We sell robot parts online to hobbyists, schools and small labs. Their arms and walking machines need a standard-size metal-gear servo that also tells the host where its output stands. It must fit the frames, horns and plugs that customers already own.

Servos come back to us for stripped gears, wobbling outputs, burnt motors and cables torn out in the post or in use. Customers also turn the horn by hand, often past its working range. Use is indoors and dry.

The maker moulds plastic and small metal parts, runs automatic lathes and assembles by hand with simple presses. It cannot grind bores of only a few millimetres.

| Need | Target or limit |
|---|---|
| Yearly volume | 60,000 |
| Travel | 270° on 500 to 2,500 µs pulses |
| Rated load | 3 kg on a 20 mm arm, 0.59 N m |
| Stall torque | 1.47 N m at 6 V; withstand 1.72 N m at 7.4 V |
| Speed at 6 V | 300°/s |
| Supply | 4 to 8.4 V; 12 W at 6 V |
| Jammed output | no burnt motor |
| Free play at the output | 1.5° at most |
| Mass | 75 g at most |
| Overall size without cable | 60 x 22.5 x 50 mm at most |
| Depth below the mounting face | 31 mm at most |
| Frame opening | 41 x 20.5 mm; may be entered tilted, cable end first |
| Mounting screws | four 4.5 mm holes on 49.5 x 10 mm |
| Horn | 25-tooth spline, 5.9 mm, M3 screw |
| Host pins | 0.64 mm square, 2.54 mm pitch; position voltage on its own pin |
| Cable | reaches 250 mm; a 20 N tug does no harm |

**Design reasoning**

**What the loads ask**

1. **The stall sets the strength.** 3 kg on 20 mm is 3 × 9.81 × 0.02 = 0.59 N m, but a jam at 7.4 V gives 1.72 N m. On the same arm that is 1.72 / 0.020 = 86 N sideways at the spline. Teeth, pins, bearings and case are sized for it.

**Fitting motor, sensor and gears into a 41 mm opening**

2. **The motor stands upright beside the position sensor, with the gears above both.** The motor is 17 across and 18 long and the sensor 10 square, so they share the 40.1 mm body. A motor lying flat would need a right-angle gear stage.

3. **Four spur stages give 49/9 × 52/12 × 38/10 × 33/12 = 247:1.** Three stages would need about 6.3:1 each. At the last stage's 0.5 module, even a 10-tooth pinion then asks for a wheel over 31 mm across, against a 22.5 mm width limit.

4. **The train folds onto three axes.** Laid out in line, its centres add up to 39.15 mm. With half the motor and half the sensor at the ends that makes 52.7 mm, too long for the 41 mm opening. Instead gears 1 and 3 turn independently on one centre pin, and gear 2 runs on a short pin. The axes stand at x = -10.1, 1.15 and 10.75, the motor at 9.85. Gear 2 is a bell over a tower on the deck. The tower hoods the motor pinion and carries the short pin, so two nearly coincident axes share the space.

**Teeth that survive a jam**

5. **The module grows toward the output: 0.3, 0.3, 0.4, 0.5.** The last tooth force is 1.72 N m / 8.25 mm = 208 N. With a form factor of about 0.3, the root sees 208 / (4.0 × 0.5 × 0.3) = 350 MPa. Brass would yield near that, so the wheels are 16MnCr5, case-hardened. The motor pinion carries only 8.5 mN m / 1.35 mm = 6.3 N, or 6.3 / (1.0 × 0.3 × 0.3) = 70 MPa, and can be brass.

6. **Metal injection moulding forms each wheel and its pinion in one piece.** A hob needs run-out room between the two, and the height has none. Moulding also gives the output's spline and slot. The 2 mm bores can't be ground here, so they are reamed before hardening. The output gear's larger journal and bearing seat are ground afterwards.

7. **The centre pin is the part most likely to bend.** Gear 3 puts about 290 N on it. Between bushes 8.8 mm apart this bends it to some 700 MPa (89 N × 6.1 mm / 0.77 mm³). A soft pin would stay bent, so it is hardened 100Cr6. It can't grow: the first gear's 12-tooth pinion has a root of 3.09 mm, which leaves 0.55 mm around the 2 mm bore. It is pressed into a brass bush in the deck and slides into a 3 mm bush in the lid. That bush reaches into a dish in gear 3, which buys length for bearing area.

**An output that doesn't wobble**

8. **Two ball bearings carry the output.** Plain bushes would be smaller, but their wear shows directly at the horn. A 6 x 10 x 3 bearing sits in the lid. A 6 x 12 x 4 sits 2.8 mm deep in the underside of the output gear, on a hollow spigot of the deck. Their centres are 7.45 mm apart. With 86 N at the spline's tip and 221 N normal to the teeth, each bearing taken at its own worst horn angle:
   - upper: 86 × 14.5 / 7.45 + 221 × 1.2 / 7.45 = 203 N, rated 218 N static
   - lower: 86 × 7.05 / 7.45 + 221 × 6.25 / 7.45 = 267 N, rated 295 N

9. **The spigot is part of the middle case.** Its foot sees 267 N × 4.3 mm / 30 mm³ = 38 MPa before its three webs help. Moist PA6-GF30 breaks at about 100 MPa at room temperature, so a single short stall won't snap it. But its corners are sharp and the motor warms it: its strength under repeated stalls must be worked out, and the corners rounded if it falls short.

**Knowing the angle, even after a hand has turned it**

10. **A potentiometer sits on the output axis.** It covers 330° electrically, 30° beyond each end of travel, and gives the host a plain voltage. A magnetic sensor would not wear, but it needs a magnet mounted in a steel gear and electronics under it. The potentiometer's shaft passes through the spigot. Its split blade, 1.65 thick, springs into a 1.6 slot in the gear, so it adds no play. Neither it nor the train has stops, so a horn turned past its range runs into nothing. In the 30° gap of the track, opposite mid-travel, the angle can't be read. An open wiper would drift and could start the motor either way, so a 470 kΩ resistor, not yet in the board's circuit, must pull it to 0 V. Travel starts at 3.3 V × 30 / 330 = 0.3 V, and below 0.1 V the controller keeps the motor off until the horn is turned back by hand. The resistor shifts readings within travel by about 0.5° at most.

**Motor, current and heat**

11. **A brushed iron-core motor drives the train.** At 6 V, behind the bridge, it gives 8.2 mN m at 2.0 A: 0.0082 × 247 × 0.73 = 1.48 N m. A greased train should reach 75 to 89%, an estimate still to be tested. Speed is 12,400 / 247 = 50 rpm, or 301°/s, before the train's drag.

12. **The controller protects the motor.** A stall makes 2.0² × 2.9 = 11.6 W of heat. The controller limits current to 2.1 A, or to less where calibration finds a stall above 1.72 N m. After 2 s above 1 A it drops to 0.85 A, or 2.1 W, until the load eases.

**A case that holds the axes in line**

13. **Three mouldings in PA6-GF30, with 1.2 mm walls.** They weigh about 14 g by estimate. Aluminium at twice the density would take the servo from 65 to about 79 g, over the limit. Steel moulds suit the volume; deep walls get 0.5° of draft.

14. **Four dowels align lid and deck.** They are 1.4 mm across and 0.02 mm tight, because the output and both pins have one seat in each of the two. Four 2 x 32 screws clamp all three pieces from below and reach 5.6 mm into the lid.

15. **A rubber grommet is meant to take the cable's pull.** Its slot is 0.2 mm lower than the wires, and the closed case squeezes it by 0.4 mm. Dry use needs no other seal.

**How the pieces are made**

- Case pieces: injection moulded; bearing and bush seats have no draft.
- Compound gears and output gear: metal injection moulded, case-hardened.
- Motor pinion: hobbed from brass bar.
- Pins: cold-headed, hardened, ground.
- Bushes: turned brass.
- Grommet: moulded NBR. Label: die-cut PET in a 0.2 mm recess.
- Control board: 1 mm FR4, parts placed and reflowed.
- Bought: motor, potentiometer, bearings, screws, plugs and contacts.

**Assembly, from the deck outward**

1. Press the deck bush and short pin into the middle case, then the long pin, with an anvil under the deck.
2. Screw in the potentiometer, its leads already soldered.
3. Press the pinion onto the motor and glue the motor into its pocket. Two studs at unequal radii admit it with one polarity only.
4. Thread the grommet on the cable and solder the cable to the board. Plug in the potentiometer with the board outside the case, then solder the board to the motor's tags.
5. Fit gear 1, the output gear with its lower bearing, gear 2 and gear 3; grease them.
6. Press bushes and upper bearing into the lid and lower it onto the dowels.
7. Seat the grommet, close the cover, drive the screws, calibrate and label.

Both bearings' outer rings are pressed in on the bench and their inner rings slide on, so no fitting force crosses the balls. For service, the four screws open both ends; changing the motor means unsoldering the board and breaking the glue.

**Check against the brief**

- Volume: steel moulds and automatic lathes suit 60,000 a year.
- Travel: 270° within 330° electrical; pulse response to be tested.
- Rated load: 0.59 N m is 40% of the 6 V stall; holding temperature to be tested.
- Stall torque at 6 V: 1.47 N m needs 73% efficiency; to be tested.
- Withstanding 1.72 N m: to be tested; with a 20 mm arm the upper bearing has only 7% in hand. At 2.1 A an 89% efficient train would reach 1.87 N m and about 220 N, just over its rating. Calibration therefore measures each servo's stall at 7.4 V, in pure torque, and lowers the current limit of any that passes 1.72 N m; that train would get 2.1 × 1.72 / 1.87 = 1.93 A. A 10 mm arm at stall still exceeds the rating clearly. A question to the buyer: must the servo also survive jams on arms shorter than 20 mm, which would take larger bearings that have no room yet?
- Speed: missed by a little, since drag will take the calculated 301°/s below 300. The ratio must come down as far as the measured stall torque allows, or the buyer be asked for a lower speed.
- Supply: 4 to 8.4 V by design, to be tested; 6 V × 2.0 A = 12 W, and the electronics' 10 mA makes it 12.06 W, just over. The current limit at 6 V must drop to 1.99 A; to be measured.
- Jam: depends on firmware that is specified but not yet written; to be tested. The same firmware must keep the motor off in the track's gap and hold each servo's calibrated current limit; both are to be tested too.
- Turning by hand: there is no stop to break, but a quick turn spins the motor up through 247:1; that load on the teeth is to be worked out.
- Free play: the teeth give 0.37° at the output. With pins and bearings the estimate is 0.9°; to be tested.
- Mass: met, 65 g of 75.
- Overall size: met, 54.5 x 20.2 x 45.4 mm within 60 x 22.5 x 50, screw heads included.
- Depth: met, 28.1 mm of 31.
- Frame opening: met for the 40.1 x 20.2 body in 41 x 20.5. The grommet stands 3 mm proud, so the servo must go in tilted, cable end first.
- Mounting holes, spline and M3 thread: met, with 4.5 mm holes on 49.5 x 10 mm and 25 teeth on 5.9 mm.
- Host pins: met, with a three-way plug and a single one for 0.64 mm pins at 2.54 mm.
- Cable: 300 mm long for a reach of 250, met. The 20 N tug isn't shown: the grommet's grip must be worked out and tested, and if it slips, the cable needs a stop behind the grommet to spare the solder joints.

Other weak spots are the reamed bores, which may move in hardening (the first lot must show it, and the reamer's size make up for it), and the potentiometer's track, which wears (its maker must state its life).

design.py (build123d, millimetres) builds the pieces and their assembly, and ends with product, the parts list, where each made piece names the folder of its shop programs. Its other words: bodies: what moves as one, the first standing still; joins: how the copies of a body hold; joints: a tree, each at 0 in the pose drawn; couples: gears, screws, belts and cables; cables: drawn only; order: each copy with the way it comes from, and how far; show: about six seconds of the product at work; yearly: how many are made in a year; spec: the ratings, loads, sizes and flows of such a product; drives: what moves each axis; tools: tool points with their payload. Part 1 of 2:

FILE: design.py
from collections import namedtuple
from functools import cache
from math import asin, atan, copysign, cos, hypot, pi, radians, sin, sqrt, tan

from build123d import *


# Case. Heights count from its underside, x from its middle toward the motor.
LENGTH, WIDTH, HEIGHT = 40.1, 20.2, 38.9  # widest at the lower seam; the height is the label pad's
LOWER_SEAM, UPPER_SEAM = 6.3, 27.1
CORNER_R, TOP_CORNER_R, BOTTOM_EDGE_R, EDGE_R, BLEND_R, ROOT_R = 1.0, 0.5, 0.9, 0.15, 0.2, 0.3
DRAFT, SHORT_DRAFT = 0.5, 1.5  # on deep walls and on low ones
WALL, ROOM_R, FLOOR_R, MOULD_PLAY = 1.2, 0.5, 0.3, 0.1
STEP_Z, STEP_INSET, SHOULDER_Z = 35.9, 0.35, 36.4
COVER_Z, COVER_W, DRUM_D, BULGE_D = 38.5, 17.7, 19.8, 11.8
PAD_FROM, PAD_TO, PIN_PAD_D = 1.7, 14.2, 4.0
LABEL_L, LABEL_W, LABEL_T, LABEL_R = 10.8, 16.0, 0.2, 0.6
BOSS_STEPS = ((13.0, 39.3), (11.0, 39.9))  # diameter and top
SHAFT_HOLE_D = 6.3

# Tabs: the mounting face of a standard-size servo, four 4.5 holes on 49.5 x 10
TAB_SPAN, TAB_T, TAB_ROOT_W, TAB_TIP_W, TAB_R = 54.5, 2.8, 19.8, 18.8, 1.0
MOUNT_L, MOUNT_W, MOUNT_D, MOUNT_SLOT = 49.5, 10.0, 4.5, 2.4
RIB_W, RIB_ROOT_H, RIB_TIP_H = 1.5, 1.9, 0.4

# Case screws
SCREW_X, SCREW_Y, SCREW_SEAT_Z, HEAD_POCKET_R, SEAT_EDGE_R = 17.7, 7.7, 0.7, 2.3, 0.8
SCREW_D, SCREW_HEAD_D, SCREW_HEAD_H = 2.0, 3.8, 1.66
SCREW_L, SCREW_HOLE_D, PILOT_D, PILOT_DEEP, POST_R = 32, 2.2, 1.6, 6.5, 2.1
FOOT = SCREW_HEAD_H - SCREW_SEAT_Z  # the servo stands on the screw heads

# Gear train, 49/9 x 52/12 x 38/10 x 33/12 = 247:1. The pinions are shifted against undercut, and topped to a land of 0.4 modules or more;
# backlash is each gear's share, least in the last mesh, where it counts most
Teeth = namedtuple("Teeth", "module count shift width backlash topped", defaults=(0,))
PRESSURE_ANGLE, TOPPED, ROOT_FILLET = 20, 0.15, 0.38  # the last two in modules
MOTOR_PINION, WHEEL_1 = Teeth(0.3, 9, 0.4, 1.8, 0.02, TOPPED), Teeth(0.3, 49, -0.4, 1.0, 0.04)
PINION_1, WHEEL_2 = Teeth(0.3, 12, 0.4, 1.9, 0.02, TOPPED), Teeth(0.3, 52, -0.4, 1.2, 0.04)
PINION_2, WHEEL_3 = Teeth(0.4, 10, 0.4, 2.35, 0.02, TOPPED), Teeth(0.4, 38, -0.4, 2.0, 0.02)
PINION_3, OUTPUT_WHEEL = Teeth(0.5, 12, 0.35, 4.5, 0.015, TOPPED), Teeth(0.5, 33, -0.35, 4.0, 0.015)


def centres(pinion, wheel):
    return pinion.module * (pinion.count + wheel.count) / 2


def tip_d(teeth):
    return teeth.module * (teeth.count + 2 + 2 * teeth.shift - 2 * teeth.topped)


def root_d(teeth):
    return teeth.module * (teeth.count - 2.5 + 2 * teeth.shift)


OUTPUT_X = -10.1
CENTRE_X = OUTPUT_X + centres(PINION_3, OUTPUT_WHEEL)
SHORT_PIN_X = CENTRE_X + centres(PINION_1, WHEEL_2)
MOTOR_X = CENTRE_X + centres(MOTOR_PINION, WHEEL_1)
TRAVEL = 270

# Undersides of the gears; each pin's gears float by 0.2, and faces that pass each other keep 0.3 or more apart
MOTOR_PINION_Z, WHEEL_1_Z, WHEEL_2_Z, OUTPUT_Z, WHEEL_3_Z = 25.6, 26.0, 27.4, 29.1, 33.45
END_PLAY, TIP_ROOM, LEAD_IN, LEAD_IN_ANGLE = 0.1, 0.3, 0.3, 30
BELL_D, BELL_BORE, BELL_H, BELL_DEEP = 10.0, 7.6, 5.7, 4.0  # gear 2 covers the deck's tower
DISH_D, DISH_DEEP = 7.6, 0.8  # gear 3 is dished for the lid's long bush

# Pins and bushes, all bores 2 H7. The long pin's foot is pressed into the deck's bush and the short pin into the tower, so neither turns;
# the gears and the lid's bushes slide over them
BORE_D, PIN_PLAY, PIN_PRESS, LONG_PIN_L, SHORT_PIN_L = 2.0, 0.015, 0.01, 14.0, 9.0
PIN_D, PIN_FOOT_D, PIN_FOOT_L = BORE_D - PIN_PLAY, BORE_D + PIN_PRESS, 2.2
BUSH_D, BUSH_L, LONG_BUSH_L, BUSH_PROUD, BUSH_BOSS_D = 4.0, 2.4, 3.0, 0.2, 6.8
BUSH_RELIEF = 0.5  # the chamfer round a pin bush's thrust face, under which the tips of wheel 3 pass
BUSH_KNURL = 0.1
NYLON_PRESS, SMALL_PRESS = 0.03, 0.02  # in moulded seats: of bushes and upper bearing, and of short pin and dowels
DECK_BUSH_TOP = WHEEL_1_Z - END_PLAY / 2
DECK_BUSH_Z = DECK_BUSH_TOP - BUSH_L
LID_BUSH_Z = WHEEL_3_Z + WHEEL_3.width + END_PLAY
LONG_BUSH_Z = LID_BUSH_Z - DISH_DEEP

# Output: the 25T servo spline with its M3 horn screw
SPLINE_TEETH, SPLINE_D, SPLINE_ROOT_D, SPLINE_LAND, SPLINE_L, SPLINE_TOP = 25, 5.9, 5.3, 0.15, 4.4, 44.4
HORN_SCREW, HORN_PITCH, HORN_SINK_D = 3, 0.5, 4.0
HORN_THREAD_DEEP, HORN_DRILL_DEEP, DRILL_POINT = 5.0, 6.5, 118
SLOT_L, SLOT_W, SLOT_DEEP = 4.0, 1.6, 2.0  # drives the potentiometer

# Ball bearings: an MR106ZZ (static rating 218 N) in the lid and an MR126ZZ (295 N) in the output gear; a stall on a 20 mm horn puts 205 and 270 N on them.
# Each outer ring is pressed in on the bench and each inner ring slides on, so no fitting force crosses the balls
Bearing = namedtuple("Bearing", "bore d width inner_ring_d outer_ring_d")
UPPER_BEARING, LOWER_BEARING = Bearing(6, 10, 3, 6.9, 8.9), Bearing(6, 12, 4, 7.7, 10.7)
UPPER_BEARING_Z, LOWER_SEAT_DEEP, SHAFT_SHOULDER_D, RING_RELIEF = 35.85, 2.8, 6.55, 0.2
LOWER_BEARING_Z = OUTPUT_Z + LOWER_SEAT_DEEP - LOWER_BEARING.width
SHAFT_SHOULDER_Z, SPIGOT_TOP = UPPER_BEARING_Z - END_PLAY, LOWER_BEARING_Z + LOWER_BEARING.width - END_PLAY
STEEL_PRESS, RING_PLAY = 0.012, 0.01
JOURNAL_D, SPIGOT_D, LOWER_SEAT_D = UPPER_BEARING.bore - RING_PLAY, LOWER_BEARING.bore - RING_PLAY, LOWER_BEARING.d - STEEL_PRESS

# Inside the top case
ROOM_Z, CEILING_Z, BEARING_BOSS_D, TIE_T = 35.2, 37.3, 12.6, 0.8

# Four dowels of the middle case stand between the wheels and hold the lid's seats in line with the deck's
DOWEL_D, DOWEL_H, DOWEL_BOSS_D, DOWEL_HOLE_DEEP = 1.4, 2.2, 3.2, 7.5
DOWEL_PLACES = [(x, side * 8.4) for x in (-3.85, 5.85) for side in (-1, 1)]

# Inside the middle case
DECK_Z, DECK_T = 25.6, 1.4
LIP_T, LIP_H, LIP_PLAY, LIP_GAP_FROM, LIP_GAP_TO, LIP_GAP_W = 0.85, 1.3, 0.05, 7.0, 13.9, 14.8
TOWER_STEPS = ((7.0, 28.7), (4.6, WHEEL_2_Z + BELL_DEEP - END_PLAY))  # diameter and top
HOOD_Z, TOWER_ROOM, SHORT_PIN_Z = 27.8, 0.2, 28.7
SPIGOT_FOOT_D, SPIGOT_HOLE_D, WEB_T, WEB_H, WEB_ROOT_W = 6.9, 3.4, 1.0, 2.0, 5.0
MOTOR_POCKET_D, BAY_TO, MOTOR_PAD_D = 17.45, 4.0, 7.0
PEG_L, PEG_W, LEDGE_T = 1.2, 1.1, 0.7
PEG_X, PEG_Y = SCREW_X - POST_R - MOULD_PLAY - PEG_L / 2, WIDTH / 2 - WALL - MOULD_PLAY - PEG_W / 2
LOCATOR_X, LOCATOR_D, LOCATOR_Z = -6.2, 1.1, 1.6  # two pins that pass through notches of the board

# Motor: iron core, metal brushes, 17 x 18
MOTOR_Z, MOTOR_D, MOTOR_L, MOTOR_CAP_L = 22.9, 17.0, 18.0, 2.0
MOTOR_BOSS_D, MOTOR_BOSS_H, MOTOR_TAIL_H, MOTOR_SHAFT_D, MOTOR_KNURL_D = 4.4, 1.8, 0.5, 1.0, 1.02
TAG_PITCH, TAG_W, TAG_T, TAG_L = 13.0, 1.2, 0.3, 3.1
FACE_HOLES, FACE_HOLE_D, FACE_HOLE_DEEP = [(0, 5.0), (0, -6.5)], 1.6, 1.3  # unequal, so that it seats with one polarity only

# Potentiometer: 5 k, 330 degrees, no stops
POT_W, POT_H, POT_PILOT_D, POT_PILOT_H, POT_SHAFT_D = 10.0, 5.0, 4.5, 0.8, 3.0
POT_BLADE_T, POT_SLIT_W, POT_SLIT_DEEP = 1.65, 0.5, 5.0  # the split blade springs into the output's slot without play
POT_EAR_Y, POT_EAR_W, POT_EAR_T, POT_TAG_X, POT_TAG_PITCH, POT_TAG_L = 6.8, 3.6, 0.6, 5.4, 2.2, 1.5
POT_SCREW_D, POT_SCREW_L, POT_SCREW_HEAD_D, POT_SCREW_HEAD_H, POT_PILOT_HOLE = 1.7, 5, 3.2, 1.41, 1.35
POT_Z = DECK_Z - DECK_T

# Board
BOARD_Z, BOARD_T, BOARD_L, BOARD_W, TONGUE_TO, TONGUE_W, BOARD_R = 2.2, 1.0, 30.8, 17.2, 18.4, 10.8, 0.6
BOARD_PLAY, BOARD_NOTCH_W = 0.2, LOCATOR_D + 0.05
CABLE_HOLE_X, CABLE_HOLE_PITCH, CABLE_HOLE_D, TAG_HOLE_D = -8.0, 2.0, 0.9, 1.4
CABLE_HOLES = [(CABLE_HOLE_X, (1.5 - k) * CABLE_HOLE_PITCH) for k in range(4)]  # black, red, white, orange
TAG_HOLES = [(MOTOR_X - TAG_PITCH / 2, 0), (MOTOR_X + TAG_PITCH / 2, 0)]

# The potentiometer's leads end in a JST SH plug, 1.0 pitch. They are 40 or more long, so it is plugged in with the board outside the case
SOCKET_AT, SOCKET_W, SOCKET_T, SOCKET_H, SH_PITCH = (-3.75, 3.2), 5.0, 2.9, 4.25, 1.0
SH_PLUG_W, SH_PLUG_T, SH_PLUG_L, SH_MATED_H, SH_KEY, SH_GRIP = 3.6, 2.0, 5.0, 6.3, 0.35, 0.02
LEAD_D, LOOP_X, LOOP_Z, LOOP_R = 0.6, -11.3, 14.0, 5.7

# Cable
WIRE_D = 1.3
NOTCH_W, NOTCH_H, GROMMET_FLANGE, GROMMET_FLANGE_T, GROMMET_NOSE_L, GROMMET_SQUEEZE = 7.0, 3.0, 0.8, 1.2, 1.8, 0.4
GRIP_W, GRIP_H = 4 * WIRE_D, WIRE_D - 0.2  # the grommet's slot grips the cable
CABLE_Z, WIRE_BEND_R = LOWER_SEAM - NOTCH_H / 2, 4.0
COIL_AT, COIL_R, COIL_PITCH, COIL_QUARTERS = (-108, -8), 10, 1.5, 10  # the rest of its 300 lies in a coil

# Plugs: JR servo plug and a single housing, 2.54 pitch, for 0.64 square pins
PLUG_PITCH, PLUG_L, PLUG_T, PLUG_GRIP_L, PLUG_GRIP_W, PLUG_KEY = 2.54, 14.0, 2.6, 4.5, 8.4, 0.7
PLUG_CELL, PLUG_MOUTH, PLUG_FRONT, CONTACT_W, CONTACT_L, HEADER_PIN = 1.7, 1.0, 0.8, 1.6, 11.5, 0.64
LATCH_AT, LATCH_L, LATCH_W, LATCH_H = 5.5, 1.2, 0.9, 0.35
PLUG_AT, SINGLE_PLUG_AT = (-76, 5.9), (-75, -0.3)  # their mouths, on the floor

UP = (Align.CENTER, Align.CENTER, Align.MIN)
DOWN = (Align.CENTER, Align.CENTER, Align.MAX)
SCREW_PLACES = [(sx * SCREW_X, sy * SCREW_Y) for sx in (-1, 1) for sy in (-1, 1)]


def level(z):
    return Plane.XY.offset(z)


def case_size(z, inset=0.0):
    """Length and width of the case at a height above the lower seam."""
    less = 2 * (inset + (z - LOWER_SEAM) * tan(radians(DRAFT)))
    return LENGTH - less, WIDTH - less


def extrude_drafted(amount, angle, mode=Mode.ADD, end_r=0):
    """Extrudes the pending sketch along z, its sides leaning in by the mould's draft and its far end rounded by end_r."""
    for prism in extrude(amount=amount, mode=Mode.PRIVATE).solids():
        faces = prism.faces().sort_by(Axis.Z, reverse=amount < 0)
        prism = prism.draft(faces[1:-1], Plane(faces[0].center(), z_dir=(0, 0, amount)), angle)
        if end_r:
            prism = prism.fillet(end_r, prism.faces().sort_by(Axis.Z, reverse=amount < 0)[-1].edges())
        add(prism, mode=mode)


def boss(x, z, d, amount, angle, mode=Mode.ADD, y=0):
    """A round, drafted boss or hole."""
    with Locations((x, y, z)):
        narrow, way = d / 2 - abs(amount) * tan(radians(angle)), (180 * (amount < 0), 0, 0)
        if angle:
            Cone(d / 2, narrow, abs(amount), align=UP, rotation=way, mode=mode)
        else:
            Cylinder(d / 2, abs(amount), align=UP, rotation=way, mode=mode)


def lead_in(x, z, d, way, y=0):
    """Chamfers the mouth of a hole that runs up (1) or down (-1) from z."""
    boss(x, z, d + 2 * LEAD_IN * tan(radians(LEAD_IN_ANGLE)), copysign(1.5 * LEAD_IN, way), LEAD_IN_ANGLE, Mode.SUBTRACT, y)


def seat(x, z, d, deep, y=0):
    """A seat without draft, with a lead-in at its mouth."""
    boss(x, z, d, deep, 0, Mode.SUBTRACT, y)
    lead_in(x, z, d, deep, y)


def corner_posts(radius):
    """Four blocks, rounded about the screws, that run out through the corners."""
    with BuildSketch() as posts:
        with GridLocations(2 * (SCREW_X + POST_R), 2 * (SCREW_Y + POST_R), 2, 2):
            RectangleRounded(2 * (POST_R + radius), 2 * (POST_R + radius), radius)
    return posts.sketch


def room_outline(z, inset=0.0):
    """The space inside the walls and between the screw posts, drawn in by inset."""
    with BuildSketch() as room:
        Rectangle(*case_size(z, WALL + inset))
        add(corner_posts(POST_R + inset), mode=Mode.SUBTRACT)
        if inset < ROOM_R:
            along, across = room.vertices().group_by(Axis.X), room.vertices().group_by(Axis.Y)
            fillet(along[0] + along[-1] + across[0] + across[-1], ROOM_R)
    return room.sketch


def top_edges(part):
    return part.edges().group_by(Axis.Z)[-1]


def cover_outlines():
    """The gear cover: a drum over the output wheel, a block, and an arc over gear 2."""
    with BuildSketch() as drum, Locations((OUTPUT_X, 0)):
        Circle(DRUM_D / 2)
    with BuildSketch() as block, Locations((OUTPUT_X, 0)):
        Rectangle(PAD_TO - OUTPUT_X, COVER_W, align=(Align.MIN, Align.CENTER))
    with BuildSketch() as arc, Locations((SHORT_PIN_X, 0)):
        Circle(BULGE_D / 2)
    return drum.sketch, block.sketch, arc.sketch


def cover_block(outline, foot):
    """A part of the gear cover with its rounded edge, cut flush with the case's walls."""
    with BuildPart() as block:
        with BuildSketch(level(foot)):
            add(outline)
        extrude_drafted(COVER_Z - foot, DRAFT, end_r=BLEND_R)
        with BuildSketch(level(foot)):
            Rectangle(*case_size(foot))
        extrude_drafted(HEIGHT - foot, DRAFT, Mode.INTERSECT)
    return block.part


def cover_blend(outline, foot):
    """The fillet at its root, as far as the shoulder's flat reaches."""
    with BuildPart() as blend:
        with BuildSketch(level(foot)):
            add(outline)
        extrude_drafted(SHOULDER_Z + 2 * BLEND_R - foot, DRAFT)
        with BuildSketch(level(foot)):
            Rectangle(2 * LENGTH, 2 * WIDTH)
        extrude(amount=SHOULDER_Z - foot)
        fillet(blend.faces().filter_by(Plane.XY).sort_by(Axis.Z)[1].inner_wires()[0].edges(), BLEND_R)
        with BuildSketch(level(STEP_Z)):
            Rectangle(*case_size(STEP_Z, STEP_INSET + BLEND_R))
        extrude(amount=COVER_Z - STEP_Z, mode=Mode.INTERSECT)
    return blend.part


@cache
def top_skin():
    """The outside of the top case, as a solid."""
    length, width = case_size(UPPER_SEAM)
    tab_top, foot = UPPER_SEAM + TAB_T, STEP_Z - BLEND_R
    with BuildPart() as skin:
        with BuildSketch(level(UPPER_SEAM)):
            RectangleRounded(length, width, TOP_CORNER_R)
        extrude_drafted(STEP_Z - UPPER_SEAM, DRAFT, end_r=EDGE_R)
        with BuildSketch(level(STEP_Z)):
            RectangleRounded(*case_size(STEP_Z, STEP_INSET), TOP_CORNER_R)
        extrude_drafted(SHOULDER_Z - STEP_Z, SHORT_DRAFT, end_r=EDGE_R)

        # gear cover, label pad, and the round pad over the centre pin
        for outline in cover_outlines():
            add(cover_block(outline, foot))
            add(cover_blend(outline, foot))
        with BuildSketch(level(foot)):
            with Locations(((PAD_FROM + PAD_TO) / 2, 0)):
                Rectangle(PAD_TO - PAD_FROM, COVER_W)
        extrude_drafted(HEIGHT - foot, DRAFT, end_r=EDGE_R)
        with BuildSketch(level(COVER_Z)):
            with Locations((CENTRE_X, 0)):
                Circle(PIN_PAD_D / 2)
        extrude_drafted(HEIGHT - COVER_Z, DRAFT, end_r=EDGE_R)
        with BuildSketch(level(HEIGHT)):
            with Locations(((PAD_FROM + PAD_TO) / 2, 0)):
                RectangleRounded(LABEL_L + 0.2, LABEL_W + 0.2, LABEL_R + 0.1)
        extrude_drafted(-LABEL_T, SHORT_DRAFT, Mode.SUBTRACT)

        # stepped bearing boss
        for d, top in BOSS_STEPS:
            boss(OUTPUT_X, COVER_Z, d, top - COVER_Z, SHORT_DRAFT)
            fillet(top_edges(skin), EDGE_R)
        fillet([e for e in skin.edges().filter_by(GeomType.CIRCLE) if e.is_closed and abs(e.center().Z - COVER_Z) < 0.01], ROOT_R)

        # tabs, each with two open holes, a fillet at its root and a sloping rib
        root, tip = length / 2 - TOP_CORNER_R, TAB_SPAN / 2
        with BuildSketch(level(UPPER_SEAM)) as tabs:
            Polygon((root, -TAB_ROOT_W / 2), (tip, -TAB_TIP_W / 2), (tip, TAB_TIP_W / 2), (root, TAB_ROOT_W / 2), align=None)
            fillet(tabs.vertices().group_by(Axis.X)[-1], TAB_R)
            mirror(about=Plane.YZ)
            with GridLocations(MOUNT_L, MOUNT_W, 2, 2):
                Circle(MOUNT_D / 2, mode=Mode.SUBTRACT)
            with GridLocations(TAB_SPAN, MOUNT_W, 2, 2):
                Rectangle(TAB_SPAN - MOUNT_L, MOUNT_SLOT, mode=Mode.SUBTRACT)
        extrude_drafted(TAB_T, DRAFT, end_r=EDGE_R)
        wall_x = case_size(tab_top + ROOT_R)[0] / 2
        with BuildSketch(Plane.XZ):
            with Locations((wall_x, tab_top)):
                Rectangle(2 * ROOT_R, 2 * ROOT_R)
                with Locations((ROOT_R, ROOT_R)):
                    Circle(ROOT_R, mode=Mode.SUBTRACT)
            mirror(about=Plane.YZ)
        extrude(amount=width / 2 - TOP_CORNER_R, both=True)
        with BuildSketch(Plane.XZ):
            sunk = tab_top - 2 * EDGE_R
            Polygon((root, sunk), (tip - 0.05, sunk), (tip - 0.1, tab_top + RIB_TIP_H), (root, tab_top + RIB_ROOT_H), align=None)
            mirror(about=Plane.YZ)
        ribs = extrude(amount=RIB_W / 2, both=True, mode=Mode.PRIVATE)
        for rib in ribs.solids():
            add(rib.fillet(BLEND_R, rib.edges().sort_by(Axis.Z)[-4:].sort_by(SortBy.LENGTH)[-2:]))
        with BuildSketch(Plane.YZ.offset(root), Plane.YZ.offset(BLEND_R - tip)):
            with Locations((0, tab_top)):
                Rectangle(RIB_W + 2 * BLEND_R, 2 * BLEND_R)
                with Locations((-RIB_W / 2 - BLEND_R, BLEND_R), (RIB_W / 2 + BLEND_R, BLEND_R)):
                    Circle(BLEND_R, mode=Mode.SUBTRACT)
        extrude(amount=tip - BLEND_R - root)
    return skin.part


def make_top_case():
    bearing_top = UPPER_BEARING_Z + UPPER_BEARING.width
    wheel_3_room, drum_room = WHEEL_3_Z + WHEEL_3.width + TIP_ROOM, DRUM_D - 2 * (WALL + STEP_INSET)
    with BuildPart() as case:
        add(top_skin())

        # gear room, with reliefs for the wheels' tips
        with BuildSketch(level(UPPER_SEAM)):
            add(room_outline(UPPER_SEAM))
            with Locations(*DOWEL_PLACES):
                Circle(DOWEL_BOSS_D / 2, mode=Mode.SUBTRACT)
        extrude_drafted(ROOM_Z - UPPER_SEAM, DRAFT, Mode.SUBTRACT, FLOOR_R)
        for x, z, wheel in ((OUTPUT_X, OUTPUT_Z, OUTPUT_WHEEL), (SHORT_PIN_X, WHEEL_2_Z, WHEEL_2)):
            boss(x, UPPER_SEAM, tip_d(wheel) + 2 * TIP_ROOM, z + wheel.width + 2 * TIP_ROOM - UPPER_SEAM, DRAFT, Mode.SUBTRACT)
        with BuildSketch(level(ROOM_Z)):
            with Locations((OUTPUT_X, 0)):
                Circle(drum_room / 2)
            with Locations(((OUTPUT_X + PAD_TO - WALL) / 2, 0)):
                Rectangle(PAD_TO - WALL - OUTPUT_X, COVER_W - 2 * WALL)
            with Locations((SHORT_PIN_X, 0)):
                Circle(BULGE_D / 2 - WALL)
            with Locations(*DOWEL_PLACES):
                Circle(DOWEL_BOSS_D / 2 + 2 * FLOOR_R, mode=Mode.SUBTRACT)
        extrude_drafted(CEILING_Z - ROOM_Z, SHORT_DRAFT, Mode.SUBTRACT, FLOOR_R)
        boss(OUTPUT_X, ROOM_Z, drum_room, -FLOOR_R, -SHORT_DRAFT, Mode.SUBTRACT)
        boss(CENTRE_X, UPPER_SEAM, tip_d(WHEEL_3) + 2 * (TIP_ROOM + MOULD_PLAY / 2), wheel_3_room - UPPER_SEAM, DRAFT, Mode.SUBTRACT)

        # bosses of bearing and bushes, tied to each other and to the cover's walls
        bush_seats = ((CENTRE_X, LONG_BUSH_Z, LONG_BUSH_L), (SHORT_PIN_X, LID_BUSH_Z, BUSH_L))
        boss(OUTPUT_X, CEILING_Z, BEARING_BOSS_D, wheel_3_room - CEILING_Z, SHORT_DRAFT)
        for x, z, _ in bush_seats:
            boss(x, CEILING_Z, BUSH_BOSS_D, z + BUSH_PROUD - CEILING_Z, SHORT_DRAFT)
        with BuildSketch(level(CEILING_Z)):
            with Locations((CENTRE_X, 0), (SHORT_PIN_X, 0)):
                Rectangle(TIE_T, COVER_W - WALL)
            with Locations((OUTPUT_X, 0)):
                Rectangle(TIE_T, DRUM_D - 2 * WALL)
                Rectangle(SHORT_PIN_X + BULGE_D / 2 - WALL / 2 - OUTPUT_X, TIE_T, align=(Align.MIN, Align.CENTER))
        extrude_drafted(wheel_3_room - CEILING_Z, SHORT_DRAFT)
        for x, z, length in bush_seats:
            seat(x, z + BUSH_PROUD, BUSH_D - NYLON_PRESS, length - BUSH_PROUD)

        # seat of the upper bearing, 10 x 3; its floor bears on the outer ring only
        seat(OUTPUT_X, wheel_3_room, UPPER_BEARING.d - NYLON_PRESS, bearing_top - wheel_3_room)
        boss(OUTPUT_X, bearing_top, UPPER_BEARING.outer_ring_d, RING_RELIEF, 20, Mode.SUBTRACT)
        boss(OUTPUT_X, bearing_top, SHAFT_HOLE_D + 0.1, BOSS_STEPS[-1][1] - bearing_top, 2.5, Mode.SUBTRACT)

        # seats of the dowels, cored on with draft against sink
        for x, y in DOWEL_PLACES:
            seat(x, UPPER_SEAM, DOWEL_D - SMALL_PRESS, DOWEL_H + TIP_ROOM, y)
            boss(x, UPPER_SEAM, DOWEL_D - MOULD_PLAY, DOWEL_HOLE_DEEP, DRAFT, Mode.SUBTRACT, y)

        # pilot holes of the case screws
        with Locations(*[(x, y, UPPER_SEAM) for x, y in SCREW_PLACES]):
            Cylinder(PILOT_D / 2, PILOT_DEEP, align=UP, mode=Mode.SUBTRACT)
            Cone(SCREW_HOLE_D / 2, PILOT_D / 2, 1.5 * LEAD_IN, align=UP, mode=Mode.SUBTRACT)
    return case.part


@cache
def middle_skin():
    """The outside of the middle case and all that stands on its deck, as a solid."""
    lip_top, tower_top = UPPER_SEAM + LIP_H, TOWER_STEPS[-1][1]
    with BuildPart() as skin:
        with BuildSketch(level(LOWER_SEAM)):
            RectangleRounded(LENGTH, WIDTH, CORNER_R)
        extrude_drafted(UPPER_SEAM - LOWER_SEAM, DRAFT, end_r=EDGE_R)
        fillet(skin.edges().group_by(Axis.Z)[0], EDGE_R)  # the rounded rims mark both seams

        # lip that leads the top case on, cut away at the dowels and where wheel 2 passes
        with BuildSketch(level(UPPER_SEAM)):
            add(room_outline(UPPER_SEAM, LIP_PLAY))
        extrude_drafted(LIP_H, DRAFT)
        chamfer(top_edges(skin), LEAD_IN)
        with BuildSketch(level(lip_top)):
            add(room_outline(UPPER_SEAM, LIP_PLAY + LIP_T))
        extrude_drafted(DECK_Z - lip_top, DRAFT, Mode.SUBTRACT)
        with BuildSketch(level(UPPER_SEAM)):
            with Locations((LIP_GAP_FROM, 0)):
                Rectangle(LIP_GAP_TO - LIP_GAP_FROM, WIDTH, align=(Align.MIN, Align.CENTER))
                Rectangle(LENGTH, LIP_GAP_W, align=(Align.MIN, Align.CENTER))
            with Locations(*DOWEL_PLACES):
                Rectangle(DOWEL_BOSS_D + 2 * TIP_ROOM, DOWEL_BOSS_D)
        extrude(amount=LIP_H, mode=Mode.SUBTRACT)

        # dowels, each on a foot that rises from the deck
        for x, y in DOWEL_PLACES:
            boss(x, DECK_Z, DOWEL_BOSS_D - 2 * TIP_ROOM, UPPER_SEAM - DECK_Z, DRAFT, y=y)
            boss(x, UPPER_SEAM, DOWEL_D, DOWEL_H, 0, y=y)
        chamfer(top_edges(skin), LEAD_IN)

        # tower that hoods the motor pinion and carries the short pin, cut back for wheel 1
        for d, top in TOWER_STEPS:
            with BuildSketch(level(DECK_Z)):
                with Locations((SHORT_PIN_X, 0)):
                    Circle(d / 2)
                with Locations((CENTRE_X, 0)):
                    Circle(tip_d(WHEEL_1) / 2 + TOWER_ROOM, mode=Mode.SUBTRACT)
            extrude_drafted(top - DECK_Z, DRAFT)
        seat(SHORT_PIN_X, tower_top, PIN_D - SMALL_PRESS, SHORT_PIN_Z - tower_top)
        seat(CENTRE_X, DECK_Z, BUSH_D - NYLON_PRESS, DECK_BUSH_Z - DECK_Z)

        # spigot of the lower bearing, 6 x 4, braced by three webs; the two across the case take the tooth force and widen toward it
        boss(OUTPUT_X, DECK_Z, SPIGOT_FOOT_D, LOWER_BEARING_Z - DECK_Z, DRAFT)
        boss(OUTPUT_X, LOWER_BEARING_Z, SPIGOT_D, SPIGOT_TOP - LOWER_BEARING_Z, 0)
        chamfer(top_edges(skin), LEAD_IN)
        reach = WIDTH / 2 - WALL - LIP_T + BLEND_R
        with BuildSketch(level(DECK_Z)):
            with Locations((OUTPUT_X, 0)):
                Rectangle(reach, WEB_T, align=(Align.MAX, Align.CENTER))
                Polygon((-WEB_ROOT_W / 2, 0), (WEB_ROOT_W / 2, 0), (WEB_T / 2, reach), (-WEB_T / 2, reach), align=None)
            mirror(about=Plane.XZ)
        extrude_drafted(WEB_H, SHORT_DRAFT)
    return skin.part


def make_middle_case():
    deep = POT_Z - LOWER_SEAM
    with BuildPart() as case:
        add(middle_skin())

        # bay for potentiometer and board, and the motor's pocket behind a curved wall
        with BuildSketch(level(LOWER_SEAM)):
            add(room_outline(LOWER_SEAM))
            with Locations((BAY_TO, 0)):
                Rectangle(LENGTH, WIDTH, align=(Align.MIN, Align.CENTER), mode=Mode.SUBTRACT)
            with Locations((MOTOR_X, 0)):
                Circle(MOTOR_POCKET_D / 2 + WEB_T, mode=Mode.SUBTRACT)
            with Locations((-PEG_X - PEG_L, PEG_Y + PEG_W), (-PEG_X - PEG_L, -PEG_Y - PEG_W)):
                Rectangle(3 * PEG_L + 0.5, 3 * PEG_W + 1, mode=Mode.SUBTRACT)  # carries a peg
            with Locations((LOCATOR_X, WIDTH / 2 - WALL), (LOCATOR_X, WALL - WIDTH / 2)):
                RectangleRounded(LOCATOR_D + MOULD_PLAY, 2 * (LOCATOR_D + 2 * MOULD_PLAY), ROOM_R, mode=Mode.SUBTRACT)  # carries a pin
        extrude_drafted(deep, DRAFT, Mode.SUBTRACT, FLOOR_R)
        with BuildSketch(level(LOWER_SEAM)):
            with Locations((MOTOR_X, 0)):
                Circle(MOTOR_POCKET_D / 2)
        extrude_drafted(deep, DRAFT, Mode.SUBTRACT, FLOOR_R)
        lead_in(MOTOR_X, LOWER_SEAM, MOTOR_POCKET_D, 1)

        # the motor seats on a cross of webs; its boss centres in the hole that leads up into the hood
        with BuildSketch(level(POT_Z)):
            with Locations((MOTOR_X, 0)):
                Circle(MOTOR_PAD_D / 2)
                Rectangle(MOTOR_POCKET_D + WEB_T, WEB_T)
                Rectangle(WEB_T, MOTOR_POCKET_D + WEB_T)
            with Locations((CENTRE_X, 0)):
                Circle(BUSH_BOSS_D / 2)
        extrude_drafted(MOTOR_Z - POT_Z, SHORT_DRAFT)
        seat(CENTRE_X, DECK_Z, BUSH_D - NYLON_PRESS, DECK_BUSH_Z - DECK_Z)
        boss(MOTOR_X, MOTOR_Z, MOTOR_BOSS_D + MOULD_PLAY / 2, HOOD_Z - MOTOR_Z, DRAFT, Mode.SUBTRACT)
        lead_in(MOTOR_X, MOTOR_Z, MOTOR_BOSS_D + MOULD_PLAY / 2, 1)

        # two studs enter the motor's face: they take its torque and turn each tag to its own hole in the board
        with BuildSketch(level(POT_Z)):
            with Locations((MOTOR_X, 0)), Locations(*FACE_HOLES):
                Circle((FACE_HOLE_D - MOULD_PLAY / 2) / 2)
        extrude_drafted(MOTOR_Z - FACE_HOLE_DEEP + TIP_ROOM - POT_Z, DRAFT, end_r=LEAD_IN)

        # two bosses clock and carry the potentiometer; its pilot and shaft pass up into the spigot
        ear_z, boss_from, boss_to = POT_Z - POT_H + POT_EAR_T, POT_W / 2 + MOULD_PLAY, WIDTH / 2 - WALL
        with BuildSketch(level(POT_Z)):
            with Locations((OUTPUT_X, 0)):
                with GridLocations(0, boss_from + boss_to, 1, 2):
                    Rectangle(POT_EAR_W, boss_to - boss_from)
        extrude_drafted(ear_z - POT_Z, DRAFT)
        with Locations((OUTPUT_X, -POT_EAR_Y, ear_z), (OUTPUT_X, POT_EAR_Y, ear_z)):
            Cylinder(POT_PILOT_HOLE / 2, POT_SCREW_L - POT_EAR_T + 0.6, align=UP, mode=Mode.SUBTRACT)
        boss(OUTPUT_X, POT_Z, POT_PILOT_D + MOULD_PLAY, POT_PILOT_H + 2 * MOULD_PLAY, DRAFT, Mode.SUBTRACT)
        lead_in(OUTPUT_X, POT_Z, POT_PILOT_D + MOULD_PLAY, 1)
        boss(OUTPUT_X, POT_Z, SPIGOT_HOLE_D, SPIGOT_TOP - POT_Z, DRAFT, Mode.SUBTRACT)

        # ways of the case screws
        with Locations(*[(x, y, LOWER_SEAM) for x, y in SCREW_PLACES]):
            Cone(SCREW_HOLE_D / 2 + 0.15, SCREW_HOLE_D / 2 - 0.05, UPPER_SEAM - LOWER_SEAM, align=UP, mode=Mode.SUBTRACT)

        # four pegs locate the bottom cover; the board is soldered to the motor while it lies against them
        with BuildSketch(level(LOWER_SEAM)):
            with GridLocations(2 * PEG_X, 2 * PEG_Y, 2, 2):
                RectangleRounded(PEG_L, PEG_W, ROOM_R - MOULD_PLAY)
        extrude_drafted(BOARD_Z + BOARD_T - LOWER_SEAM, SHORT_DRAFT, end_r=EDGE_R)

        # two pins hold the board square to the case meanwhile
        with BuildSketch(level(LOWER_SEAM)):
            with Locations((LOCATOR_X, -PEG_Y), (LOCATOR_X, PEG_Y)):
                Circle(LOCATOR_D / 2)
        extrude_drafted(LOCATOR_Z - LOWER_SEAM, DRAFT, end_r=1.5 * LEAD_IN)
    return case.part


@cache
def bottom_skin():
    """The outside of the bottom cover, as a solid."""
    with BuildPart() as skin:
        with BuildSketch(level(LOWER_SEAM)):
            RectangleRounded(LENGTH, WIDTH, CORNER_R)
        extrude_drafted(-LOWER_SEAM, DRAFT, end_r=BOTTOM_EDGE_R)

        # the corners step back, with rounded edges, to seat the screw heads
        with BuildSketch():
            add(corner_posts(HEAD_POCKET_R))
        extrude(amount=SCREW_SEAT_Z + BOTTOM_EDGE_R, mode=Mode.SUBTRACT)
        with BuildSketch(level(LOWER_SEAM)):
            RectangleRounded(LENGTH, WIDTH, CORNER_R)
        extrude_drafted(SCREW_SEAT_Z - LOWER_SEAM, DRAFT, end_r=SEAT_EDGE_R)
    return skin.part


def make_bottom_cover():
    with BuildPart() as cover:
        add(bottom_skin())

        # hollow, with a lead-in for board and pegs and a ledge for the board under each peg
        with BuildSketch(level(LOWER_SEAM)):
            add(room_outline(LOWER_SEAM))
        extrude_drafted(WALL - LOWER_SEAM, DRAFT, Mode.SUBTRACT, FLOOR_R)
        chamfer(cover.faces().sort_by(Axis.Z)[-1].inner_wires()[0].edges(), LEAD_IN)
        with BuildSketch(level(WALL)):
            with GridLocations(2 * PEG_X - PEG_L / 2, WIDTH - 2 * WALL - PEG_W, 2, 2):
                Rectangle(LEDGE_T, PEG_W + 0.4)
        extrude_drafted(BOARD_Z - BOARD_PLAY - WALL, SHORT_DRAFT)
        with Locations(*[(x, y, SCREW_SEAT_Z) for x, y in SCREW_PLACES]):
            Cone(SCREW_HOLE_D / 2 - 0.05, SCREW_HOLE_D / 2 + 0.05, LOWER_SEAM - SCREW_SEAT_Z, align=UP, mode=Mode.SUBTRACT)

        # notch for the grommet
        with BuildSketch(Plane.YZ.offset(-LENGTH / 2)):
            with Locations((0, CABLE_Z)):
                Trapezoid(NOTCH_W + 0.15, NOTCH_H, 87, rotation=180)
        extrude(amount=2 * WALL, mode=Mode.SUBTRACT)
    return cover.part


def make_label():
    with BuildPart() as label:
        with BuildSketch():
            RectangleRounded(LABEL_L, LABEL_W, LABEL_R)
        extrude(amount=LABEL_T)
    return label.part


@cache
def toothed(teeth):
    """Involute teeth with rounded roots, the first on +x"""
    angle, pitch_r, fillet_r = radians(PRESSURE_ANGLE), teeth.module * teeth.count / 2, ROOT_FILLET * teeth.module
    base_r, root_r, tip_r = pitch_r * cos(angle), root_d(teeth) / 2, tip_d(teeth) / 2
    thick = teeth.module * (pi / 2 + 2 * teeth.shift * tan(angle)) - teeth.backlash
    base_half = thick / (2 * pitch_r) + tan(angle) - angle

    def polar(r, turn):
        return Vector(r * cos(turn), r * sin(turn))

    def flank(roll):
        return polar(base_r * hypot(1, roll), base_half - roll + atan(roll))

    # the fillet touches the root circle and the flank, which is radial below the base circle
    centre_r, last = root_r + fillet_r, sqrt(tip_r**2 - base_r**2) / base_r
    radial = centre_r < hypot(base_r, fillet_r)
    if radial:
        first, centre_turn = 0, base_half + asin(fillet_r / centre_r)
        touch = polar(sqrt(centre_r**2 - fillet_r**2), base_half)
    else:
        roll = sqrt(centre_r**2 - base_r**2) / base_r
        first, centre_turn = roll - fillet_r / base_r, base_half + fillet_r / base_r - roll + atan(roll)
        touch = flank(first)
    points = [flank(first + k * (last - first) / 4) for k in range(5)]
    foot, pitch = polar(root_r, centre_turn), 2 * pi / teeth.count
    with BuildLine() as tooth:
        ThreePointArc(*points[:3])
        ThreePointArc(*points[2:])
        if radial:
            Line(touch, points[0])
        RadiusArc(touch, foot, fillet_r)
        mirror(about=Plane.XZ)
        ThreePointArc(points[-1], (tip_r, 0), (points[-1].X, -points[-1].Y))
        ThreePointArc(foot, polar(root_r, pitch / 2), polar(root_r, pitch - centre_turn))
    with BuildSketch() as gear:
        make_face([turn * edge for turn in PolarLocations(0, teeth.count) for edge in tooth.edges()])
    return gear.sketch


def gear_1(stock=0.0):
    """Wheel and pinion in one piece; with stock, its bore is not yet reamed"""
    with BuildPart() as gear:
        extrude(toothed(WHEEL_1), WHEEL_1.width)
        extrude(toothed(PINION_1), WHEEL_1.width + PINION_1.width)
        Hole(BORE_D / 2 - stock)
        lead_in(0, 0, BORE_D, 1)
    return gear.part


def gear_2(stock=0.0):
    """A bell with the wheel at its rim and the pinion on its crown"""
    with BuildPart() as gear:
        with BuildSketch(level(WHEEL_2.width)):
            Circle(BELL_D / 2)
        extrude_drafted(BELL_H - WHEEL_2.width, DRAFT, end_r=ROOT_R)
        extrude(toothed(WHEEL_2), WHEEL_2.width)
        fillet([e for e in gear.edges() if e.is_closed and abs(e.center().Z - WHEEL_2.width) < 0.01], BLEND_R)
        extrude(toothed(PINION_2), BELL_H + PINION_2.width)
        with BuildSketch():
            Circle(BELL_BORE / 2)
        extrude_drafted(BELL_DEEP, DRAFT, Mode.SUBTRACT, FLOOR_R)
        Hole(BORE_D / 2 - stock)
        lead_in(0, BELL_DEEP, BORE_D, 1)
    return gear.part


def gear_3(stock=0.0):
    """Its dished wheel lies on z = 0; in the servo the pinion points down"""
    length = WHEEL_3.width + PINION_3.width
    with BuildPart() as gear:
        extrude(toothed(WHEEL_3), WHEEL_3.width)
        extrude(toothed(PINION_3), length)
        with BuildSketch():
            Circle(DISH_D / 2)
        extrude_drafted(DISH_DEEP, SHORT_DRAFT, Mode.SUBTRACT, BLEND_R)
        Hole(BORE_D / 2 - stock)
        lead_in(0, length, BORE_D, -1)
    return gear.part


def make_gear_1():
    return gear_1()


def make_gear_2():
    return gear_2()


def make_gear_3():
    return gear_3()


def make_motor_pinion():
    """Its bore is the shaft's size: only the crests of the knurl bite, and the rim stays elastic"""
    with BuildPart() as part:
        extrude(toothed(MOTOR_PINION), MOTOR_PINION.width)
        Hole(MOTOR_SHAFT_D / 2)
        Cone(MOTOR_SHAFT_D / 2 + EDGE_R, MOTOR_SHAFT_D / 2, EDGE_R, align=UP, mode=Mode.SUBTRACT)
    return part.part


def output_gear(stock=0.0):
    """With stock, as it leaves the furnace: journal and bearing seat not yet ground, the cored hole not yet drilled and tapped."""
    top, shoulder, recess = SPLINE_TOP - OUTPUT_Z, SHAFT_SHOULDER_Z - OUTPUT_Z, LOWER_SEAT_DEEP + RING_RELIEF
    run_out, seat_r = (JOURNAL_D - SPLINE_ROOT_D) / 2, LOWER_SEAT_D / 2 - stock
    with BuildPart() as gear:
        extrude(toothed(OUTPUT_WHEEL), OUTPUT_WHEEL.width)
        boss(0, OUTPUT_WHEEL.width, SHAFT_SHOULDER_D, shoulder - OUTPUT_WHEEL.width, DRAFT)
        boss(0, shoulder, JOURNAL_D + 2 * stock, top - SPLINE_L - shoulder, DRAFT if stock else 0)

        # the serrations run out in a cone on the journal
        with BuildSketch(level(top - SPLINE_L)):
            Circle(SPLINE_ROOT_D / 2)
            with PolarLocations(SPLINE_ROOT_D / 2 - 0.05, SPLINE_TEETH):
                foot, high = pi * SPLINE_ROOT_D / SPLINE_TEETH - 0.05, (SPLINE_D - SPLINE_ROOT_D) / 2 + 0.05
                Polygon((0, -foot / 2), (high, -SPLINE_LAND / 2), (high, SPLINE_LAND / 2), (0, foot / 2), align=None)
        extrude(amount=SPLINE_L)
        with Locations((0, 0, top - SPLINE_L)):
            Cone(JOURNAL_D / 2, SPLINE_ROOT_D / 2 - 0.1, run_out + 0.1, align=UP)
        with BuildSketch(Plane.XZ):
            Polygon((SPLINE_D / 2 - BLEND_R, top), (SPLINE_D / 2 + BLEND_R, top - 2 * LEAD_IN), (SPLINE_D / 2 + BLEND_R, top), align=None)
        revolve(axis=Axis.Z, mode=Mode.SUBTRACT)
        with Locations((0, 0, top)):
            drill_r = (HORN_SCREW - HORN_PITCH) / 2
            CounterSinkHole(drill_r - 2 * stock, HORN_SINK_D / 2, HORN_DRILL_DEEP, 90)
            if not stock:
                Hole(HORN_SCREW / 2, HORN_THREAD_DEEP)
                with Locations((0, 0, -HORN_DRILL_DEEP)):
                    Cone(0, drill_r, drill_r / tan(radians(DRILL_POINT / 2)), align=DOWN, mode=Mode.SUBTRACT)

        # seat of the lower bearing, 12 across, relieved over its inner ring, and the potentiometer's slot
        Cylinder(seat_r, LOWER_SEAT_DEEP, align=UP, mode=Mode.SUBTRACT)
        boss(0, 0, LOWER_SEAT_D + 2 * LEAD_IN * tan(radians(LEAD_IN_ANGLE)), 2 * LEAD_IN, LEAD_IN_ANGLE, Mode.SUBTRACT)
        Cylinder(LOWER_BEARING.outer_ring_d / 2, recess, align=UP, mode=Mode.SUBTRACT)
        with BuildSketch(level(recess)):
            SlotOverall(SLOT_L, SLOT_W)
        extrude(amount=SLOT_DEEP, mode=Mode.SUBTRACT)
        chamfer(gear.faces().filter_by(Plane.XY).filter_by_position(Axis.Z, recess - 0.01, recess + 0.01)[0].inner_wires()[0].edges(), LEAD_IN)
    return gear.part


def make_output_gear():
    return output_gear()


def pin(length, foot=0):
    with BuildPart() as part:
        Cylinder(PIN_D / 2, length, align=UP)
        if foot:
            Cylinder(PIN_FOOT_D / 2, foot, align=UP)
        chamfer(part.edges().group_by(Axis.Z)[0] + top_edges(part), LEAD_IN)
    return part.part


def make_long_pin():
    return pin(LONG_PIN_L, PIN_FOOT_L)


def make_short_pin():
    return pin(SHORT_PIN_L)


def bush(length, edge):
    """Its thrust face, where the pin enters, is z = 0; the other end goes into the seat first"""
    with BuildPart() as part:
        Cylinder(BUSH_D / 2, length, align=DOWN)
        chamfer(top_edges(part), edge)
        chamfer(part.edges().group_by(Axis.Z)[0], LEAD_IN)
        CounterSinkHole(BORE_D / 2, BORE_D / 2 + LEAD_IN, counter_sink_angle=90)
    return part.part


def make_bush():
    return bush(BUSH_L, BUSH_RELIEF)


def make_long_bush():
    return bush(LONG_BUSH_L, EDGE_R)


def make_grommet():
    """The middle of the case wall is x = 0; the cable leaves toward -x"""
    flange_w, flange_h, groove = NOTCH_W + 2 * GROMMET_FLANGE, NOTCH_H + 2 * GROMMET_FLANGE, WALL / 2
    with BuildPart() as grommet:
        with BuildSketch(Plane.YZ):
            RectangleRounded(NOTCH_W + GROMMET_SQUEEZE, NOTCH_H + GROMMET_SQUEEZE, 0.3)
        extrude(amount=groove, both=True)
        with BuildSketch(Plane.YZ.offset(groove), Plane.YZ.offset(-groove - GROMMET_FLANGE_T)):
            RectangleRounded(flange_w, flange_h, GROMMET_FLANGE)
        extrude(amount=GROMMET_FLANGE_T)
        with BuildSketch(Plane.YZ.offset(-groove - GROMMET_FLANGE_T)):
            RectangleRounded(NOTCH_W + GROMMET_FLANGE, NOTCH_H + GROMMET_FLANGE, GROMMET_FLANGE)
        extrude(amount=-GROMMET_NOSE_L, taper=10)
        with BuildSketch(Plane.YZ):
            SlotOverall(GRIP_W, GRIP_H)
        extrude(amount=NOTCH_W, both=True, mode=Mode.SUBTRACT)
    return grommet.part


def board_outline():
    with BuildSketch() as outline:
        Rectangle(BOARD_L, BOARD_W)
        Rectangle(TONGUE_TO, TONGUE_W, align=(Align.MIN, Align.CENTER))
        fillet(outline.vertices(), BOARD_R)
        with Locations((LOCATOR_X, -BOARD_W / 2), (LOCATOR_X, BOARD_W / 2)):
            SlotCenterToCenter(BOARD_W - 2 * PEG_Y, BOARD_NOTCH_W, rotation=90, mode=Mode.SUBTRACT)
    return outline.sketch


def make_board():
    with BuildPart() as board:
        extrude(board_outline(), BOARD_T)
        for places, d in ((CABLE_HOLES, CABLE_HOLE_D), (TAG_HOLES, TAG_HOLE_D)):
            with Locations(*places):
                Hole(d / 2)
    return board.part


# Bought parts


def ring(bore, outside, width):
    with BuildPart() as part:
        Cylinder(outside / 2, width, align=UP)
        Hole(bore / 2)
        chamfer(part.edges().filter_by(GeomType.CIRCLE), 0.1)
    return part.part


def inner_ring(bearing):
    return ring(bearing.bore, bearing.inner_ring_d, bearing.width)


def outer_ring(bearing):
    """With balls and shields as one solid, a little below the faces"""
    with BuildPart() as part:
        add(ring(bearing.outer_ring_d, bearing.d, bearing.width))
        with Locations((0, 0, bearing.width / 2)):
            Cylinder(bearing.outer_ring_d / 2, bearing.width - 0.3)
            Cylinder(bearing.inner_ring_d / 2 + 0.02, bearing.width, mode=Mode.SUBTRACT)
    return part.part


def make_motor_can():
    with BuildPart() as can:
        Cylinder(MOTOR_D / 2, MOTOR_L - MOTOR_CAP_L, align=DOWN)
        fillet(top_edges(can), 0.7)
        Cylinder(MOTOR_D / 2 - 0.3, MOTOR_L, align=DOWN)  # brush cap
        Cylinder(MOTOR_BOSS_D / 2, MOTOR_BOSS_H, align=UP)
        fillet(top_edges(can), LEAD_IN)
        Cylinder(MOTOR_BOSS_D / 2, MOTOR_L + MOTOR_TAIL_H, align=DOWN)  # rear bearing
        with Locations((-TAG_PITCH / 2, 0, -MOTOR_L), (TAG_PITCH / 2, 0, -MOTOR_L)):
            Box(TAG_T, TAG_W, TAG_L, align=DOWN)
        with Locations(*FACE_HOLES):
            Hole(FACE_HOLE_D / 2, FACE_HOLE_DEEP)
        with Locations((0, 0, -MOTOR_L)):
            Cylinder(MOTOR_SHAFT_D / 2 + 0.02, MOTOR_L + MOTOR_BOSS_H, align=UP, mode=Mode.SUBTRACT)
    return can.part


def make_motor_shaft():
    with BuildPart() as shaft:
        Cylinder(MOTOR_SHAFT_D / 2, MOTOR_L - END_PLAY, align=DOWN)
        Cylinder(MOTOR_SHAFT_D / 2, MOTOR_PINION_Z - MOTOR_Z, align=UP)
        with Locations((0, 0, MOTOR_PINION_Z - MOTOR_Z)):
            Cylinder(MOTOR_KNURL_D / 2, MOTOR_PINION.width, align=UP)
        chamfer(top_edges(shaft), EDGE_R)
    return shaft.part

def make_pot_body():
    with BuildPart() as body:
        with BuildSketch():
            RectangleRounded(POT_W, POT_W, 0.8)
        extrude(amount=-POT_H)
        Cylinder(POT_PILOT_D / 2, POT_PILOT_H, align=UP)
        with BuildSketch(level(-POT_H)):
            SlotCenterToCenter(2 * POT_EAR_Y, POT_EAR_W, rotation=90)
            with GridLocations(0, 2 * POT_EAR_Y, 1, 2):
                Circle(POT_SCREW_D / 2 + 0.1, mode=Mode.SUBTRACT)
        extrude(amount=POT_EAR_T)
        with Locations((POT_TAG_X, 0, -POT_H + 1)):
            with GridLocations(0, POT_TAG_PITCH, 1, 3):
                Box(1.0, 1.0, TAG_T, align=DOWN)
                Box(TAG_T, 1.0, 1 + POT_TAG_L, align=DOWN)
        Cylinder(POT_SHAFT_D / 2 + 0.02, POT_H, mode=Mode.SUBTRACT)
    return body.part


def make_pot_shaft():
    blade_z = SPIGOT_TOP - POT_Z
    with BuildPart() as shaft:
        Cylinder(POT_SHAFT_D / 2, POT_H / 2 - END_PLAY, align=DOWN)
        Cylinder(POT_SHAFT_D / 2, blade_z, align=UP)
        with BuildSketch(level(blade_z)):
            Circle(POT_SHAFT_D / 2)
            Rectangle(POT_SHAFT_D, POT_BLADE_T, mode=Mode.INTERSECT)
        extrude(amount=SLOT_DEEP)
        chamfer(top_edges(shaft), LEAD_IN)
        with Locations((0, 0, blade_z + SLOT_DEEP)):
            Box(2 * POT_SHAFT_D, POT_SLIT_W, POT_SLIT_DEEP, align=DOWN, mode=Mode.SUBTRACT)
    return shaft.part


def sh_outline(grow=0.0):
    """The section of an SH plug; the two ribs on one side key it."""
    with BuildSketch() as outline:
        Rectangle(SH_PLUG_T + grow, SH_PLUG_W + grow)
        with Locations((SH_PLUG_T / 2, 0)):
            Rectangle(2 * SH_KEY + grow, SH_PLUG_W + 2 * SH_KEY + grow, align=(Align.MAX, Align.CENTER))
    return outline.sketch


def make_pot_socket():
    """Its contact pins and solder tails aren't drawn"""
    with BuildPart() as socket:
        Box(SOCKET_T, SOCKET_W, SOCKET_H, align=UP)
        with BuildSketch(level(SH_MATED_H - SH_PLUG_L)):
            add(sh_outline())
        extrude(amount=SH_PLUG_L, mode=Mode.SUBTRACT)
    return socket.part


def make_pot_plug():
    """In its socket's coordinates; housing and crimp contacts as one solid"""
    with BuildPart() as plug:
        with BuildSketch(level(SH_MATED_H - SH_PLUG_L)):
            add(sh_outline(SH_GRIP))
        extrude(amount=SH_PLUG_L)
        chamfer(plug.edges().group_by(Axis.Z)[0], BLEND_R)
        with Locations((0, 0, SH_MATED_H)):
            Box(SOCKET_T, SOCKET_W, 1.0, align=DOWN)  # grip
            with GridLocations(0, SH_PITCH, 1, 3):
                Hole(LEAD_D / 2, SH_PLUG_L / 2)
    return plug.part


def tapping_screw(d, length, head_d, head_h):
    """Pan head with a cross recess."""
    with BuildPart() as screw:
        Cylinder(head_d / 2, head_h, align=UP)
        fillet(top_edges(screw), 0.55 * head_h)
        Cylinder(d / 2, length - 0.8 * d, align=DOWN)
        with Locations((0, 0, -length)):
            Cone(0.1 * d, d / 2, 0.8 * d, align=UP)
        with BuildSketch(level(head_h)):
            Rectangle(d, 0.25 * d)
            Rectangle(0.25 * d, d)
        extrude(amount=-0.6 * head_h, taper=5, mode=Mode.SUBTRACT)
    return screw.part


def plug_housing(ways):
    """The mouth is at x = 0 and the wires leave toward -x; it lies on z = 0."""
    with BuildPart() as housing:
        Box(PLUG_L, ways * PLUG_PITCH, PLUG_T, align=(Align.MAX, Align.CENTER, Align.MIN))
        if ways > 1:
            chamfer(top_edges(housing).filter_by(Axis.X), PLUG_KEY)  # keys it in a receiver
            with Locations((-PLUG_L, 0, 0)):
                Box(PLUG_GRIP_L, PLUG_GRIP_W, PLUG_T, align=(Align.MIN, Align.CENTER, Align.MIN))
        with Locations((0, 0, PLUG_T / 2)):
            with GridLocations(0, PLUG_PITCH, 1, ways):
                Box(2 * PLUG_FRONT, PLUG_MOUTH, PLUG_MOUTH, mode=Mode.SUBTRACT)
                with Locations((-PLUG_FRONT, 0, 0)):
                    Box(PLUG_L, PLUG_CELL, PLUG_CELL, align=(Align.MAX, Align.CENTER, Align.CENTER), mode=Mode.SUBTRACT)
                with Locations((-LATCH_AT, 0, 0)):
                    Box(LATCH_L + 0.1, LATCH_W + 0.2, PLUG_T, align=DOWN, mode=Mode.SUBTRACT)  # window for the contact's lance
    return housing.part


def make_contact():
    """Crimp socket, in its housing's coordinates but on its own axis"""
    with BuildPart() as contact:
        with Locations((-PLUG_FRONT, 0, 0)):
            Box(CONTACT_L, CONTACT_W, CONTACT_W, align=(Align.MAX, Align.CENTER, Align.CENTER))
            Box(CONTACT_L, HEADER_PIN, HEADER_PIN, mode=Mode.SUBTRACT)
        with Locations((-PLUG_FRONT - CONTACT_L, 0, 0)):
            Cylinder(WIRE_D / 2, CONTACT_L / 2, rotation=(0, 90, 0), mode=Mode.SUBTRACT)  # crimp barrel
        with BuildSketch(Plane.XZ):
            with Locations((-LATCH_AT, -CONTACT_W / 2)):
                Polygon((-LATCH_L / 2, 0), (-LATCH_L / 2, -LATCH_H), (LATCH_L / 2, 0), align=None)
        extrude(amount=LATCH_W / 2, both=True)
    return contact.part


def meshed(turn, driver, driven, toward=0):
    """How far a gear is turned so that its gap meets a tooth of its neighbour."""
    return toward + 180 + 180 / driven.count - (turn - toward) * driver.count / driven.count


GEAR_3_TURN = meshed(0, OUTPUT_WHEEL, PINION_3)
GEAR_2_TURN = meshed(GEAR_3_TURN, WHEEL_3, PINION_2)
GEAR_1_TURN = meshed(GEAR_2_TURN, WHEEL_2, PINION_1, 180)
MOTOR_TURN = meshed(GEAR_1_TURN, WHEEL_1, MOTOR_PINION)


def place(x, z, turn=0, y=0, flip=False):
    """A place in the case, which stands on its screw heads."""
    return Location((x, y, z + FOOT)) * Rot(0, 0, turn) * Rot(180 * flip, 0, 0)


CONTACT_PLACES = [(PLUG_AT[0], PLUG_AT[1] + (1 - k) * PLUG_PITCH, PLUG_T / 2) for k in range(3)] + [(*SINGLE_PLUG_AT, PLUG_T / 2)]
